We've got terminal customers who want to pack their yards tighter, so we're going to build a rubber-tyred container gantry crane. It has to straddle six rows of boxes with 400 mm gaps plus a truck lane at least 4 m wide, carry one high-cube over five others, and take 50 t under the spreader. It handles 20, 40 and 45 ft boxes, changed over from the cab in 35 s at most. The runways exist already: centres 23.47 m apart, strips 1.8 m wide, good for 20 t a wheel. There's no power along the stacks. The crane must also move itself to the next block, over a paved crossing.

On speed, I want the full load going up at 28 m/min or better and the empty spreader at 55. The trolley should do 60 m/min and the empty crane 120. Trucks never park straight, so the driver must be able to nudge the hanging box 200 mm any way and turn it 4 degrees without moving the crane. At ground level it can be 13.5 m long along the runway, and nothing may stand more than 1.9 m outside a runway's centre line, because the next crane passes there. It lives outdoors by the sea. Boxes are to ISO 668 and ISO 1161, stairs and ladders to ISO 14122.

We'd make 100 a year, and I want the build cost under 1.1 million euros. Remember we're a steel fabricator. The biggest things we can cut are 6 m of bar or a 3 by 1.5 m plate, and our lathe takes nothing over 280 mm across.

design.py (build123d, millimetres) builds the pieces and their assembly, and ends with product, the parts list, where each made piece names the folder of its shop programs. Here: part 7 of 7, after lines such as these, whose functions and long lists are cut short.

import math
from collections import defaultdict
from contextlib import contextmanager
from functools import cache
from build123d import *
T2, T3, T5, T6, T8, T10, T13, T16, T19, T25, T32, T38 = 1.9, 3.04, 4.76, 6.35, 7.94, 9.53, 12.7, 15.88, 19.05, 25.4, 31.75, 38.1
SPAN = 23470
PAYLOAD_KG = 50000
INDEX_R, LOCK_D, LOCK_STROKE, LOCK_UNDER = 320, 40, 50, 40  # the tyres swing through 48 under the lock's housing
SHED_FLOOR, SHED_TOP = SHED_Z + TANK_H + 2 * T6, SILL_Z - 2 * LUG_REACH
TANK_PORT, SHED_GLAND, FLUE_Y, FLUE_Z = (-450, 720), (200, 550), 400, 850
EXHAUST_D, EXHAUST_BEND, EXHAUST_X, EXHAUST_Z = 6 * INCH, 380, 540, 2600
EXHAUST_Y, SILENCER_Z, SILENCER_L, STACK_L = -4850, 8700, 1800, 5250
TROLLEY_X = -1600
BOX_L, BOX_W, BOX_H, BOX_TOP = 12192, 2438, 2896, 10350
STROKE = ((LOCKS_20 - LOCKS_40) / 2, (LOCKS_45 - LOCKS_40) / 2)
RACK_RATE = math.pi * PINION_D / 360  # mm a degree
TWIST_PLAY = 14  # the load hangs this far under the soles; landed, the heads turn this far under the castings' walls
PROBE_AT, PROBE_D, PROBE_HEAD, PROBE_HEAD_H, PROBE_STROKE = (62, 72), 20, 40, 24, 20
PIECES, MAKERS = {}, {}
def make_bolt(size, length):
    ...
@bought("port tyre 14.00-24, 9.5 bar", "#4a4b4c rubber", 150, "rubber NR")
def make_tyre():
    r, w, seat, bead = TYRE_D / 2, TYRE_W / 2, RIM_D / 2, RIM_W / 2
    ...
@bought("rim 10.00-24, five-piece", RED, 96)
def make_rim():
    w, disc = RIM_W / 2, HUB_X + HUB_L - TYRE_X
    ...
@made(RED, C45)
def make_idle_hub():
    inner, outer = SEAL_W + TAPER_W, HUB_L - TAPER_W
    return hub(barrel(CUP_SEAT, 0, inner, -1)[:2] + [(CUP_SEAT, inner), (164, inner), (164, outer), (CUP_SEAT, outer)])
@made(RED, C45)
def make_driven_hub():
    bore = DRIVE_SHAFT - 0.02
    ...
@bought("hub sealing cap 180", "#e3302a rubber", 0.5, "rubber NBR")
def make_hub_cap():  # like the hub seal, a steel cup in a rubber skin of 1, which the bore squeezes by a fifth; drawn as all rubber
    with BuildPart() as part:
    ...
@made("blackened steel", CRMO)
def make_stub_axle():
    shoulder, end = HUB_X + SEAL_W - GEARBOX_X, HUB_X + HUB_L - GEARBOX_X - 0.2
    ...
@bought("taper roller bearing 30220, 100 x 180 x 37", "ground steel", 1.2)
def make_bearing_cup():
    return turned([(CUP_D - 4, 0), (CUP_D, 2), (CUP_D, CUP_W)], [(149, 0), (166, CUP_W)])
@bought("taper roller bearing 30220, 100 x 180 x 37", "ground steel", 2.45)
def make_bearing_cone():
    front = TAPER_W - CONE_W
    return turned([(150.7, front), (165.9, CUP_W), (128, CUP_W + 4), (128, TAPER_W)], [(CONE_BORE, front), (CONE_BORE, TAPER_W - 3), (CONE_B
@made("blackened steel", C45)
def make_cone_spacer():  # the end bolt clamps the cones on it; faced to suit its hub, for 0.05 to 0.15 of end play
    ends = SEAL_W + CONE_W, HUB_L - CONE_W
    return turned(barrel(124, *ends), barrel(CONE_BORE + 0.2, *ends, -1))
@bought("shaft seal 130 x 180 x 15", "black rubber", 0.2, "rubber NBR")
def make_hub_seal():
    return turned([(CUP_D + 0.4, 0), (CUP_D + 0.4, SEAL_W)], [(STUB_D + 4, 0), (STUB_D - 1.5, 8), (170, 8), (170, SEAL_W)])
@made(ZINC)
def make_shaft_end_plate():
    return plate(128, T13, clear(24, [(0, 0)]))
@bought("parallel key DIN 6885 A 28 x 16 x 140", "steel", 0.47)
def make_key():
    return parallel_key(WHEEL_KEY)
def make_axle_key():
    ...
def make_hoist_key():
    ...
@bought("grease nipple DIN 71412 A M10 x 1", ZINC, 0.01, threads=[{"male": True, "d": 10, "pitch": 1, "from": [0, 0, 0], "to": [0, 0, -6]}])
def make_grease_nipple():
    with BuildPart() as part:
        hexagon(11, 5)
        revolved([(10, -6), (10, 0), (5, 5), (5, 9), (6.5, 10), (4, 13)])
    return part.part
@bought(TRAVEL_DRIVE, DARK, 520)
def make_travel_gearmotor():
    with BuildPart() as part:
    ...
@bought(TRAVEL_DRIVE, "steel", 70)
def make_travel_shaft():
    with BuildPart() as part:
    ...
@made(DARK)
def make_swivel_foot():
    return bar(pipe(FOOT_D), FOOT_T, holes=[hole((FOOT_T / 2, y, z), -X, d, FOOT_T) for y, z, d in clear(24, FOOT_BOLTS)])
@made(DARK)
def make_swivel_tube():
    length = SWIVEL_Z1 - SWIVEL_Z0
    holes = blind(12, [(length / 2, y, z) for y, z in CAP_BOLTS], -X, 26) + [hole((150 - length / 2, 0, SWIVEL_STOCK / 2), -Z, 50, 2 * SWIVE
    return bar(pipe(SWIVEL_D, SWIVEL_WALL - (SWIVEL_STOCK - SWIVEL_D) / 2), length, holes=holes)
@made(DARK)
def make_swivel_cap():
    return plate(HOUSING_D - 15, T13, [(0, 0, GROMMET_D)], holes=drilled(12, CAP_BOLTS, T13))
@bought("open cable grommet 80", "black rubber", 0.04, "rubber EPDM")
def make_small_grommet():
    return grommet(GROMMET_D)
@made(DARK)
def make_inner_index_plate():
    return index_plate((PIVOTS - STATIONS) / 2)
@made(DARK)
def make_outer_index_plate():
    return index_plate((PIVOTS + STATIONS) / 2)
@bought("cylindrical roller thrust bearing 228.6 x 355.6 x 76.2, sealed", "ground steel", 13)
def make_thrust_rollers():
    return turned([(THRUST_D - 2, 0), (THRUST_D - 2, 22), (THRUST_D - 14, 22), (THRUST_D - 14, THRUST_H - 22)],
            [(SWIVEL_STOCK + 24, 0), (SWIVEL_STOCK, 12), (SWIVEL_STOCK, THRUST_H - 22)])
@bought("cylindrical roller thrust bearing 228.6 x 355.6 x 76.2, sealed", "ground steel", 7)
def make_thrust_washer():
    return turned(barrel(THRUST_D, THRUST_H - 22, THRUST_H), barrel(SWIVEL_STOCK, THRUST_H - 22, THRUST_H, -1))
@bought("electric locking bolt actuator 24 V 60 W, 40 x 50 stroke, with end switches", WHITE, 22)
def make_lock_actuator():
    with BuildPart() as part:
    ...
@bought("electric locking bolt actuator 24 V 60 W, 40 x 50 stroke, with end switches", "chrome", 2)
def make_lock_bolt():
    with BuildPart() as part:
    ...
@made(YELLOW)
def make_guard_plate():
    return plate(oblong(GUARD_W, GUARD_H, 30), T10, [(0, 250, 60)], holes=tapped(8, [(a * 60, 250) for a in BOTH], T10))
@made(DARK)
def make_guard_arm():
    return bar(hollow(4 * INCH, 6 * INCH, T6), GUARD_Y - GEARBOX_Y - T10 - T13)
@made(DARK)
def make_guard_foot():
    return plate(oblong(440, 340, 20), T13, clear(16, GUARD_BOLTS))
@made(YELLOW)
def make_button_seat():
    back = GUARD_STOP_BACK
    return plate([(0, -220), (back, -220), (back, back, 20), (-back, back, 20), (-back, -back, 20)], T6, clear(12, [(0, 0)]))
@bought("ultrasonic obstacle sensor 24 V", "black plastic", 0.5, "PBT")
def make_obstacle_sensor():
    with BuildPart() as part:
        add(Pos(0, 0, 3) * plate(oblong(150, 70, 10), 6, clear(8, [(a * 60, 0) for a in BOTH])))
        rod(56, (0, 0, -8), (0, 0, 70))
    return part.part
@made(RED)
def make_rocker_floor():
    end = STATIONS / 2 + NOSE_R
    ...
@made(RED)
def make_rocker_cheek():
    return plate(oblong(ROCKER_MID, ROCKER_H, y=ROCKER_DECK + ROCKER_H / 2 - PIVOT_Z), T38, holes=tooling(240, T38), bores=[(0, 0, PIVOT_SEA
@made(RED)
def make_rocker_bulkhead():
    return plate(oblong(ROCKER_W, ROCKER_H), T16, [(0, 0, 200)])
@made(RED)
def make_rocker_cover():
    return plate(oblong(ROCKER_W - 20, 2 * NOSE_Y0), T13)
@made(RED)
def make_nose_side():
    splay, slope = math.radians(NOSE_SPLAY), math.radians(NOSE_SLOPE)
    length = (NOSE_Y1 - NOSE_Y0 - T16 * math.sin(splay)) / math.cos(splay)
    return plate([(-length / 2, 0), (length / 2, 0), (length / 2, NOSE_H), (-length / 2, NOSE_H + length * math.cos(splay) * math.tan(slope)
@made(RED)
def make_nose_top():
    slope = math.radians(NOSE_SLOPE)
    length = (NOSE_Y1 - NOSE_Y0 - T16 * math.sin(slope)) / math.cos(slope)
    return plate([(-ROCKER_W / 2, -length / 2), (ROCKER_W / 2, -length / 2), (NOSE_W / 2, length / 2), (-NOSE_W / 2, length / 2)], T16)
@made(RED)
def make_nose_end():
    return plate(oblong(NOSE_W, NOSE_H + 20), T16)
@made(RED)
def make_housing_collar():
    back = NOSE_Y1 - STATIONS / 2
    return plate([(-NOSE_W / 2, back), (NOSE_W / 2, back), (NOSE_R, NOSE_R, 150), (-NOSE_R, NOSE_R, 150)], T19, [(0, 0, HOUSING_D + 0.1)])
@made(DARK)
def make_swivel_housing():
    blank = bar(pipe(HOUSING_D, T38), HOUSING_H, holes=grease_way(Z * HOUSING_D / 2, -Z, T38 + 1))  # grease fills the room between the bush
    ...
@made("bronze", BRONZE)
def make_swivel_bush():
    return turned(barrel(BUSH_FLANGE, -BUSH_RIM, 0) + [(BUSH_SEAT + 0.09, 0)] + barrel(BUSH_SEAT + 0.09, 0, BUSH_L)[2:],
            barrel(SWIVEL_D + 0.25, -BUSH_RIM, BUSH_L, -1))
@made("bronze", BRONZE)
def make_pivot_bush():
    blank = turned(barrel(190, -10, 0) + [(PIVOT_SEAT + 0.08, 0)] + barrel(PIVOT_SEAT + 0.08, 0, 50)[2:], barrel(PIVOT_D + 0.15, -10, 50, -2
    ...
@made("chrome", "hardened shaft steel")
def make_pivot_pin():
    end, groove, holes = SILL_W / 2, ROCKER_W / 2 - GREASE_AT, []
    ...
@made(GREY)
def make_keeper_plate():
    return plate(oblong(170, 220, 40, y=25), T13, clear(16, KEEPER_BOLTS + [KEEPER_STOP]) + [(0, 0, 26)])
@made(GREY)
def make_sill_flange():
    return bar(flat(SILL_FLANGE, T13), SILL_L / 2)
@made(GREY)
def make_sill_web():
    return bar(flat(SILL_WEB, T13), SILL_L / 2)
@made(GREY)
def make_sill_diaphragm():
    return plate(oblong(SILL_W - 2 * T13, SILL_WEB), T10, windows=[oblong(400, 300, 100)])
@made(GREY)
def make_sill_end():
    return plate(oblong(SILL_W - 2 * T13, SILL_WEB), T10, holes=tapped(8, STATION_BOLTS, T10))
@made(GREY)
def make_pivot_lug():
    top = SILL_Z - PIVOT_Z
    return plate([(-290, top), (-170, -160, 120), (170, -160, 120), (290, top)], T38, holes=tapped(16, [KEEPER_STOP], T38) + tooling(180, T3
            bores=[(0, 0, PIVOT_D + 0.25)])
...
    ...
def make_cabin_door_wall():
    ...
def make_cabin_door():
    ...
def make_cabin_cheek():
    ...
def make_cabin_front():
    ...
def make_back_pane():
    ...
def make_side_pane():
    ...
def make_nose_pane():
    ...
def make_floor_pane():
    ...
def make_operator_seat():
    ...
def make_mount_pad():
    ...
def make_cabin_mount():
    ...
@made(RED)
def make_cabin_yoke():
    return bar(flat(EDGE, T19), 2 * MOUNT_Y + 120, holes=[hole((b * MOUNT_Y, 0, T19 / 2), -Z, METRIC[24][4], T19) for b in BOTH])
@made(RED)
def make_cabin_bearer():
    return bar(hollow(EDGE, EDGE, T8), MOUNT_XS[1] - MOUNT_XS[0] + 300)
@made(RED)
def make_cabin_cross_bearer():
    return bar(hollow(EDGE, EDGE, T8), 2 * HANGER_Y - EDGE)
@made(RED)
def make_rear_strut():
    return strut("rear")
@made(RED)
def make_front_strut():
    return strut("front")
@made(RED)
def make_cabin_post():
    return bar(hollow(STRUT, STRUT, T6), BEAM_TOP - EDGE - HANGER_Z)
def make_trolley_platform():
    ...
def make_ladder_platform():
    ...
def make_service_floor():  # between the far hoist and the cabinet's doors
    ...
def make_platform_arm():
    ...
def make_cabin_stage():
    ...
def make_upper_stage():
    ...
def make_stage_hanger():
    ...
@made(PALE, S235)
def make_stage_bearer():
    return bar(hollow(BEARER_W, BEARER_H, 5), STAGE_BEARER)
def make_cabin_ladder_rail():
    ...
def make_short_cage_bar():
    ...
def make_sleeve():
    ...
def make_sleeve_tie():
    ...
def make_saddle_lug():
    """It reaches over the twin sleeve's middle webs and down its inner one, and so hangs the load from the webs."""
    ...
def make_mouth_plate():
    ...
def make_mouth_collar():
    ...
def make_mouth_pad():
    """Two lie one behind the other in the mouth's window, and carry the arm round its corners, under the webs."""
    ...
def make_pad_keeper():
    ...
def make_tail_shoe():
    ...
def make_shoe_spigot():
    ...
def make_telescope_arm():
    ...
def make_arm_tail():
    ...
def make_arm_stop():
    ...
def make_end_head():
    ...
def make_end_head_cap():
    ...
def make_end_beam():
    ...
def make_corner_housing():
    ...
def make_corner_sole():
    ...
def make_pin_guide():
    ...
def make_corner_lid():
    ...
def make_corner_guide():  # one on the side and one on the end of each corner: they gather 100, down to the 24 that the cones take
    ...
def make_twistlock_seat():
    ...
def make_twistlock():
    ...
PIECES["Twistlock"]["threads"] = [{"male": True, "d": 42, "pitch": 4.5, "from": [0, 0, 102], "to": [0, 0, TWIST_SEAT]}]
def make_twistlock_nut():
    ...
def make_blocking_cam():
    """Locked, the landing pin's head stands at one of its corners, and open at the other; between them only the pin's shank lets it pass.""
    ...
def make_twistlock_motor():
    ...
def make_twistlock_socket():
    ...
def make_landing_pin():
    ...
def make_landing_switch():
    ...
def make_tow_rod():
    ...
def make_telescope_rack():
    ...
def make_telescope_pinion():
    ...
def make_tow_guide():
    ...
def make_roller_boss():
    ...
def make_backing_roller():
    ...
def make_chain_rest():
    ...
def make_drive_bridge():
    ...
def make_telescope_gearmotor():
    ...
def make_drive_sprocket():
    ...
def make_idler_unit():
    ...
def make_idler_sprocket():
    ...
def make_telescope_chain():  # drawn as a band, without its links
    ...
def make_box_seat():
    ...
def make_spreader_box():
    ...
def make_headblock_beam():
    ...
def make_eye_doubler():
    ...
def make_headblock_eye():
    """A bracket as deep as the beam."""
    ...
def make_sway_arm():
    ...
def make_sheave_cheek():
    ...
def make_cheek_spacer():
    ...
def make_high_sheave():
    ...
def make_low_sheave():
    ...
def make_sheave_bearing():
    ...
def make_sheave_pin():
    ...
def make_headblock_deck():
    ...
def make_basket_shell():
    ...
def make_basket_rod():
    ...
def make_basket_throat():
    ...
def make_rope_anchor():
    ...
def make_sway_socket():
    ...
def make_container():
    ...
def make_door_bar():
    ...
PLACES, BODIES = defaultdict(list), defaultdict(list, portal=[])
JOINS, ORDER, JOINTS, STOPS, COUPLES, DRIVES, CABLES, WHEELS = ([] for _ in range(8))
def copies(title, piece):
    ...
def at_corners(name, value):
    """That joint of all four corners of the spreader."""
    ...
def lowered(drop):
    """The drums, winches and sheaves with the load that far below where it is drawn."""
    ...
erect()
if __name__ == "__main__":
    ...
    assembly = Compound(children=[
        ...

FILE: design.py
        *copies("Gearbox pad", make_gearbox_pad()),  # Gearbox pad
        *copies("Cable hanger", make_cable_hanger()),  # Cable hanger
        *copies("Service floor", make_service_floor()),  # Service floor
        *copies("Platform arm", make_platform_arm()),  # Platform arm
        *copies("Trolley platform", make_trolley_platform()),  # Trolley platform
        *copies("Ladder platform", make_ladder_platform()),  # Ladder platform
        *copies("Stage hanger", make_stage_hanger()),  # Stage hanger
        *copies("Upper stage", make_upper_stage()),  # Upper stage
        *copies("Cabin stage", make_cabin_stage()),  # Cabin stage
        *copies("Cabin ladder rail", make_cabin_ladder_rail()),  # Cabin ladder rail
        *copies("Short cage bar", make_short_cage_bar()),  # Short cage bar
        *copies("Live axle", make_live_axle()),  # Live axle
        *copies("Axle key", make_axle_key()),  # Axle key
        *copies("Rail wheel", make_rail_wheel()),  # Rail wheel
        *copies("Axle bearing", make_axle_bearing()),  # Axle bearing
        *copies("Axle bearing ring", make_axle_bearing_ring()),  # Axle bearing ring
        *copies("Bolt M24x70", make_bolt(24, 70)),  # Bolt M24x70
        *copies("Trolley gearmotor", make_trolley_gearmotor()),  # Trolley gearmotor
        *copies("Trolley drive sleeve", make_trolley_drive_sleeve()),  # Trolley drive sleeve
        *copies("Guide roller", make_guide_roller()),  # Guide roller
        *copies("Tow head", make_tow_head()),  # Tow head
        *copies("Trolley limit switch", make_trolley_limit_switch()),  # Trolley limit switch
        *copies("Cable grip", make_cable_grip()),  # Cable grip
        *copies("Cabinet floor", make_cabinet_floor()),  # Cabinet floor
        *copies("Cabinet back", make_cabinet_back()),  # Cabinet back
        *copies("Cabinet end", make_cabinet_end()),  # Cabinet end
        *copies("Cabinet roof", make_cabinet_roof()),  # Cabinet roof
        *copies("Cabinet rail", make_cabinet_rail()),  # Cabinet rail
        *copies("Cabinet jamb", make_cabinet_jamb()),  # Cabinet jamb
        *copies("Trolley supply", make_trolley_supply()),  # Trolley supply
        *copies("Aerial", make_aerial()),  # Aerial
        *copies("Outlet transit", make_outlet_transit()),  # Outlet transit
        *copies("Trolley inverter", make_trolley_inverter()),  # Trolley inverter
        *copies("Cabinet gasket", make_cabinet_gasket()),  # Cabinet gasket
        *copies("Cabinet door", make_cabinet_door()),  # Cabinet door
        *copies("Hoist output shaft", make_hoist_output_shaft()),  # Hoist output shaft
        *copies("Slow layshaft", make_slow_layshaft()),  # Slow layshaft
        *copies("Fast layshaft", make_fast_layshaft()),  # Fast layshaft
        *copies("Hoist input shaft", make_hoist_input_shaft()),  # Hoist input shaft
        *copies("Hoist gearbox", make_hoist_gearbox()),  # Hoist gearbox
        *copies("Drum coupling", make_drum_coupling()),  # Drum coupling
        *copies("Drum shell", make_drum_shell()),  # Drum shell
        *copies("Drum tail tube", make_drum_tail_tube()),  # Drum tail tube
        *copies("Drum inner disc", make_drum_inner_disc()),  # Drum inner disc
        *copies("Drum tail disc", make_drum_tail_disc()),  # Drum tail disc
        *copies("Drum journal", make_drum_journal()),  # Drum journal
        *copies("Drum drive disc", make_drum_drive_disc()),  # Drum drive disc
        *copies("Drum sleeve", make_drum_sleeve()),  # Drum sleeve
        *copies("Rope wraps", make_rope_wraps()),  # Rope wraps
        *copies("Rope clamp", make_rope_clamp()),  # Rope clamp
        *copies("Bolt M20x90", make_bolt(20, 90)),  # Bolt M20x90
        *copies("Drum pedestal", make_drum_pedestal()),  # Drum pedestal
        *copies("Drum bearing ring", make_drum_bearing_ring()),  # Drum bearing ring
        *copies("Drum limit switch", make_drum_limit_switch()),  # Drum limit switch
        *copies("Encoder shaft", make_encoder_shaft()),  # Encoder shaft
        *copies("Hoist key", make_hoist_key()),  # Hoist key
        *copies("Hoist motor", make_hoist_motor()),  # Hoist motor
        *copies("Hoist rotor", make_hoist_rotor()),  # Hoist rotor
        *copies("Hoist coupling", make_hoist_coupling()),  # Hoist coupling
        *copies("Hoist brake", make_hoist_brake()),  # Hoist brake
        *copies("Hoist brake disc", make_hoist_brake_disc()),  # Hoist brake disc
        *copies("Drum hood", make_drum_hood()),  # Drum hood
        *copies("Hood end", make_hood_end()),  # Hood end
        *copies("Hood band", make_hood_band()),  # Hood band
        *copies("Winch gearmotor right", make_winch_gearmotor_right()),  # Winch gearmotor right
        *copies("Winch shaft", make_winch_shaft()),  # Winch shaft
        *copies("Winch drive flange", make_winch_drive_flange()),  # Winch drive flange
        *copies("Winch barrel", make_winch_barrel()),  # Winch barrel
        *copies("Winch outer flange", make_winch_outer_flange()),  # Winch outer flange
        *copies("Winch clamp", make_winch_clamp()),  # Winch clamp
        *copies("Winch gearmotor left", make_winch_gearmotor_left()),  # Winch gearmotor left
        *copies("Stringer 3", make_stringer_3()),  # Stringer 3
        *copies("Stair rail 3", make_stair_rail_3()),  # Stair rail 3
        *copies("Rope anchor", make_rope_anchor()),  # Rope anchor
        *copies("Cabin floor", make_cabin_floor()),  # Cabin floor
        *copies("Cabin front", make_cabin_front()),  # Cabin front
        *copies("Cabin back", make_cabin_back()),  # Cabin back
        *copies("Cabin cheek", make_cabin_cheek()),  # Cabin cheek
        *copies("Cabin side", make_cabin_side()),  # Cabin side
        *copies("Cabin door wall", make_cabin_door_wall()),  # Cabin door wall
        *copies("Operator seat", make_operator_seat()),  # Operator seat
        *copies("Cabin roof", make_cabin_roof()),  # Cabin roof
        *copies("Mount pad", make_mount_pad()),  # Mount pad
        *copies("Cable gland", make_cable_gland()),  # Cable gland
        *copies("Floor pane", make_floor_pane()),  # Floor pane
        *copies("Nose pane", make_nose_pane()),  # Nose pane
        *copies("Back pane", make_back_pane()),  # Back pane
        *copies("Side pane", make_side_pane()),  # Side pane
        *copies("Cabin door", make_cabin_door()),  # Cabin door
        *copies("Cabin mount", make_cabin_mount()),  # Cabin mount
        *copies("Bolt M24x200", make_bolt(24, 200)),  # Bolt M24x200
        *copies("Lift off catch", make_lift_off_catch()),  # Lift off catch
        *copies("Sleeve", make_sleeve()),  # Sleeve
        *copies("Sleeve tie", make_sleeve_tie()),  # Sleeve tie
        *copies("Drive bridge", make_drive_bridge()),  # Drive bridge
        *copies("Chain rest", make_chain_rest()),  # Chain rest
        *copies("Tow guide", make_tow_guide()),  # Tow guide
        *copies("Roller boss", make_roller_boss()),  # Roller boss
        *copies("Mouth plate", make_mouth_plate()),  # Mouth plate
        *copies("Mouth collar", make_mouth_collar()),  # Mouth collar
        *copies("Box seat", make_box_seat()),  # Box seat
        *copies("Saddle lug", make_saddle_lug()),  # Saddle lug
        *copies("Backing roller", make_backing_roller()),  # Backing roller
        *copies("End beam", make_end_beam()),  # End beam
        *copies("End head", make_end_head()),  # End head
        *copies("End head cap", make_end_head_cap()),  # End head cap
        *copies("Telescope arm", make_telescope_arm()),  # Telescope arm
        *copies("Arm tail", make_arm_tail()),  # Arm tail
        *copies("Shoe spigot", make_shoe_spigot()),  # Shoe spigot
        *copies("Arm stop", make_arm_stop()),  # Arm stop
        *copies("Tow rod", make_tow_rod()),  # Tow rod
        *copies("Telescope rack", make_telescope_rack()),  # Telescope rack
        *copies("Corner housing", make_corner_housing()),  # Corner housing
        *copies("Corner sole", make_corner_sole()),  # Corner sole
        *copies("Pin guide", make_pin_guide()),  # Pin guide
        *copies("Corner guide", make_corner_guide()),  # Corner guide
        *copies("Corner lid", make_corner_lid()),  # Corner lid
        *copies("Twistlock seat", make_twistlock_seat()),  # Twistlock seat
        *copies("Landing pin", make_landing_pin()),  # Landing pin
        *copies("Twistlock", make_twistlock()),  # Twistlock
        *copies("Twistlock nut", make_twistlock_nut()),  # Twistlock nut
        *copies("Blocking cam", make_blocking_cam()),  # Blocking cam
        *copies("Landing switch", make_landing_switch()),  # Landing switch
        *copies("Twistlock motor", make_twistlock_motor()),  # Twistlock motor
        *copies("Twistlock socket", make_twistlock_socket()),  # Twistlock socket
        *copies("Tail shoe", make_tail_shoe()),  # Tail shoe
        *copies("Bolt M16x60", make_bolt(16, 60)),  # Bolt M16x60
        *copies("Mouth pad", make_mouth_pad()),  # Mouth pad
        *copies("Pad keeper", make_pad_keeper()),  # Pad keeper
        *copies("Telescope gearmotor", make_telescope_gearmotor()),  # Telescope gearmotor
        *copies("Drive sprocket", make_drive_sprocket()),  # Drive sprocket
        *copies("Telescope pinion", make_telescope_pinion()),  # Telescope pinion
        *copies("Idler unit", make_idler_unit()),  # Idler unit
        *copies("Idler sprocket", make_idler_sprocket()),  # Idler sprocket
        *copies("Telescope chain", make_telescope_chain()),  # Telescope chain
        *copies("Spreader box", make_spreader_box()),  # Spreader box
        *copies("Headblock beam", make_headblock_beam()),  # Headblock beam
        *copies("Headblock deck", make_headblock_deck()),  # Headblock deck
        *copies("Eye doubler", make_eye_doubler()),  # Eye doubler
        *copies("Headblock eye", make_headblock_eye()),  # Headblock eye
        *copies("Basket shell", make_basket_shell()),  # Basket shell
        *copies("Basket rod", make_basket_rod()),  # Basket rod
        *copies("Basket throat", make_basket_throat()),  # Basket throat
        *copies("Sheave cheek", make_sheave_cheek()),  # Sheave cheek
        *copies("Cheek spacer", make_cheek_spacer()),  # Cheek spacer
        *copies("Sway arm", make_sway_arm()),  # Sway arm
        *copies("Sway socket", make_sway_socket()),  # Sway socket
        *copies("Sheave bearing", make_sheave_bearing()),  # Sheave bearing
        *copies("High sheave", make_high_sheave()),  # High sheave
        *copies("Sheave pin", make_sheave_pin()),  # Sheave pin
        *copies("Low sheave", make_low_sheave()),  # Low sheave
        *copies("Container", make_container()),  # Container
        *copies("Door bar", make_door_bar()),  # Door bar
    ])

    product = {
        "name": "Rubber-tyred container gantry crane",
        "yearly": 100,
        "pieces": PIECES,
        "bodies": BODIES,
        "joins": JOINS,
        "joints": JOINTS,
        "stops": STOPS,
        "couples": COUPLES,
        "drives": DRIVES,
        "rolls": {"along": [0, 1, 0], "wheels": WHEELS},
        "carries": [{"on": [f"Twistlock-{n + 1}" for n in range(4)], "newtons": 9.81 * PAYLOAD_KG}],
        "tools": [{"on": "Sleeve-1", "at": [TROLLEY_X, 0, BOX_TOP], "payload_kg": PAYLOAD_KG}],
        # Rails: the generator set gives 400 V three-phase, 650 A, to the rectifier (two cables 60); the rectifier gives 600 V DC, 750 A,
        # to the inverters (link cable 50), and its chopper feeds the braking resistor in the porch (two cables 60). The rated load rises on 360 kW
        # and the trolley takes 35; the PLC keeps the sum under 450 kW, so that peak torques are drawn only below base speed.
        # The control cubicle gives 400 V to the auxiliaries and air conditioners (cables 12) and 230 V to the floodlights.
        # 24 V is made where it is used: control cubicle 40 A (PLC, PC, stop board: 12 A), each corner station 10 A (two locks, sensor,
        # beacon, gate: 7 A), trolley cabinet 20 A (consoles, sensors, gate: 8 A), spreader box 5 A (I/O, switches, lamps: 2 A).
        # Travel motors (8 x 30 A), their brakes and encoders: gantry inverter, trunk 45 to each corner station (on the stair side by trunk 60 over
        # the near girder and through the junction cabinet), hybrid cable 20 down each swivel tube. Wheel locks, obstacle sensors and the
        # landing's gate: remote I/O in the corner station, cables 10. Hoist motors (2 x 300 A), brakes and encoders: hoist inverters, two of
        # the three cables 60 in the energy chain, terminals in the trolley cabinet, cables 50. The third carries the DC link, 400 V, fieldbus
        # and stop chains to the cabinet's five inverters: one for the trolley motors (4 x 15 A, 120 A at peak), one for each sway winch
        # (42 A, 84 at peak), with brakes and encoders in the cables 20. Drum and trolley limit switches, load cells, cabin and the stage's
        # gate: cables 12. Spreader: cable 36 (400 V, fieldbus) through the basket to its control box, and from there cables 16 and 8 to the
        # telescope motor (11 A) with its encoder, the twistlock motors (4 x 0.8 A) and the landing switches.
        # The stop buttons (wheel guards, cables 8; house, trolley, cabin) lie in two chains that hold the stop board's two relays; their contacts,
        # in series, hold the main contactor and the inverters' enable, so that a stop takes the torque away and all the spring brakes close.
        # Every feeder has its breaker or fuses in its cubicle. Every power cable has an earth core to the housing that it feeds, and the
        # houses, portal, trolley and spreader are bonded to the generator's star point; cores and bonding straps are not drawn
        "cables": CABLES,
        "order": ORDER,
        "show": [
            {"move": {"roll": 2500, "trolley": 5000} | lowered(-2500), "seconds": 2},
            {"move": lowered(BOX_TOP - TWIST_PLAY - BOX_H), "seconds": 2},
            {"move": at_corners("landing pin", -TWIST_PLAY), "seconds": 0.2},  # as the spreader sinks by the twistlocks' play
            {"move": at_corners("twistlock", 90), "seconds": 0.5},
            {"move": lowered(BOX_TOP - TWIST_PLAY - BOX_H - 3000) | {"container": 3000} | {f"lock {n}": LOCK_STROKE for n in range(1, 9)}, "seconds": 1},
            {"move": {"drive sprocket": STROKE[0] / RACK_RATE} | at_corners("landing pin", PROBE_STROKE - TWIST_PLAY) | {f"turn {n}": 90 for n in range(1, 9)},
             "seconds": 1.5},
        ],
        "spec": {
            "grams": 135_000_000,
            "volts": 400,
            "flows": [{"of": "exhaust gas", "bar": 0.1, "bore": 130,
                       "in": [SPAN / 2 - EXHAUST_X, -FLUE_Y, SHED_FLOOR + T25 + FLUE_Z + 20],
                       "out": [SPAN / 2 + EXHAUST_X, EXHAUST_Y, SILENCER_Z + SILENCER_L + 2 * STACK_L - 20]}],
        },
    }
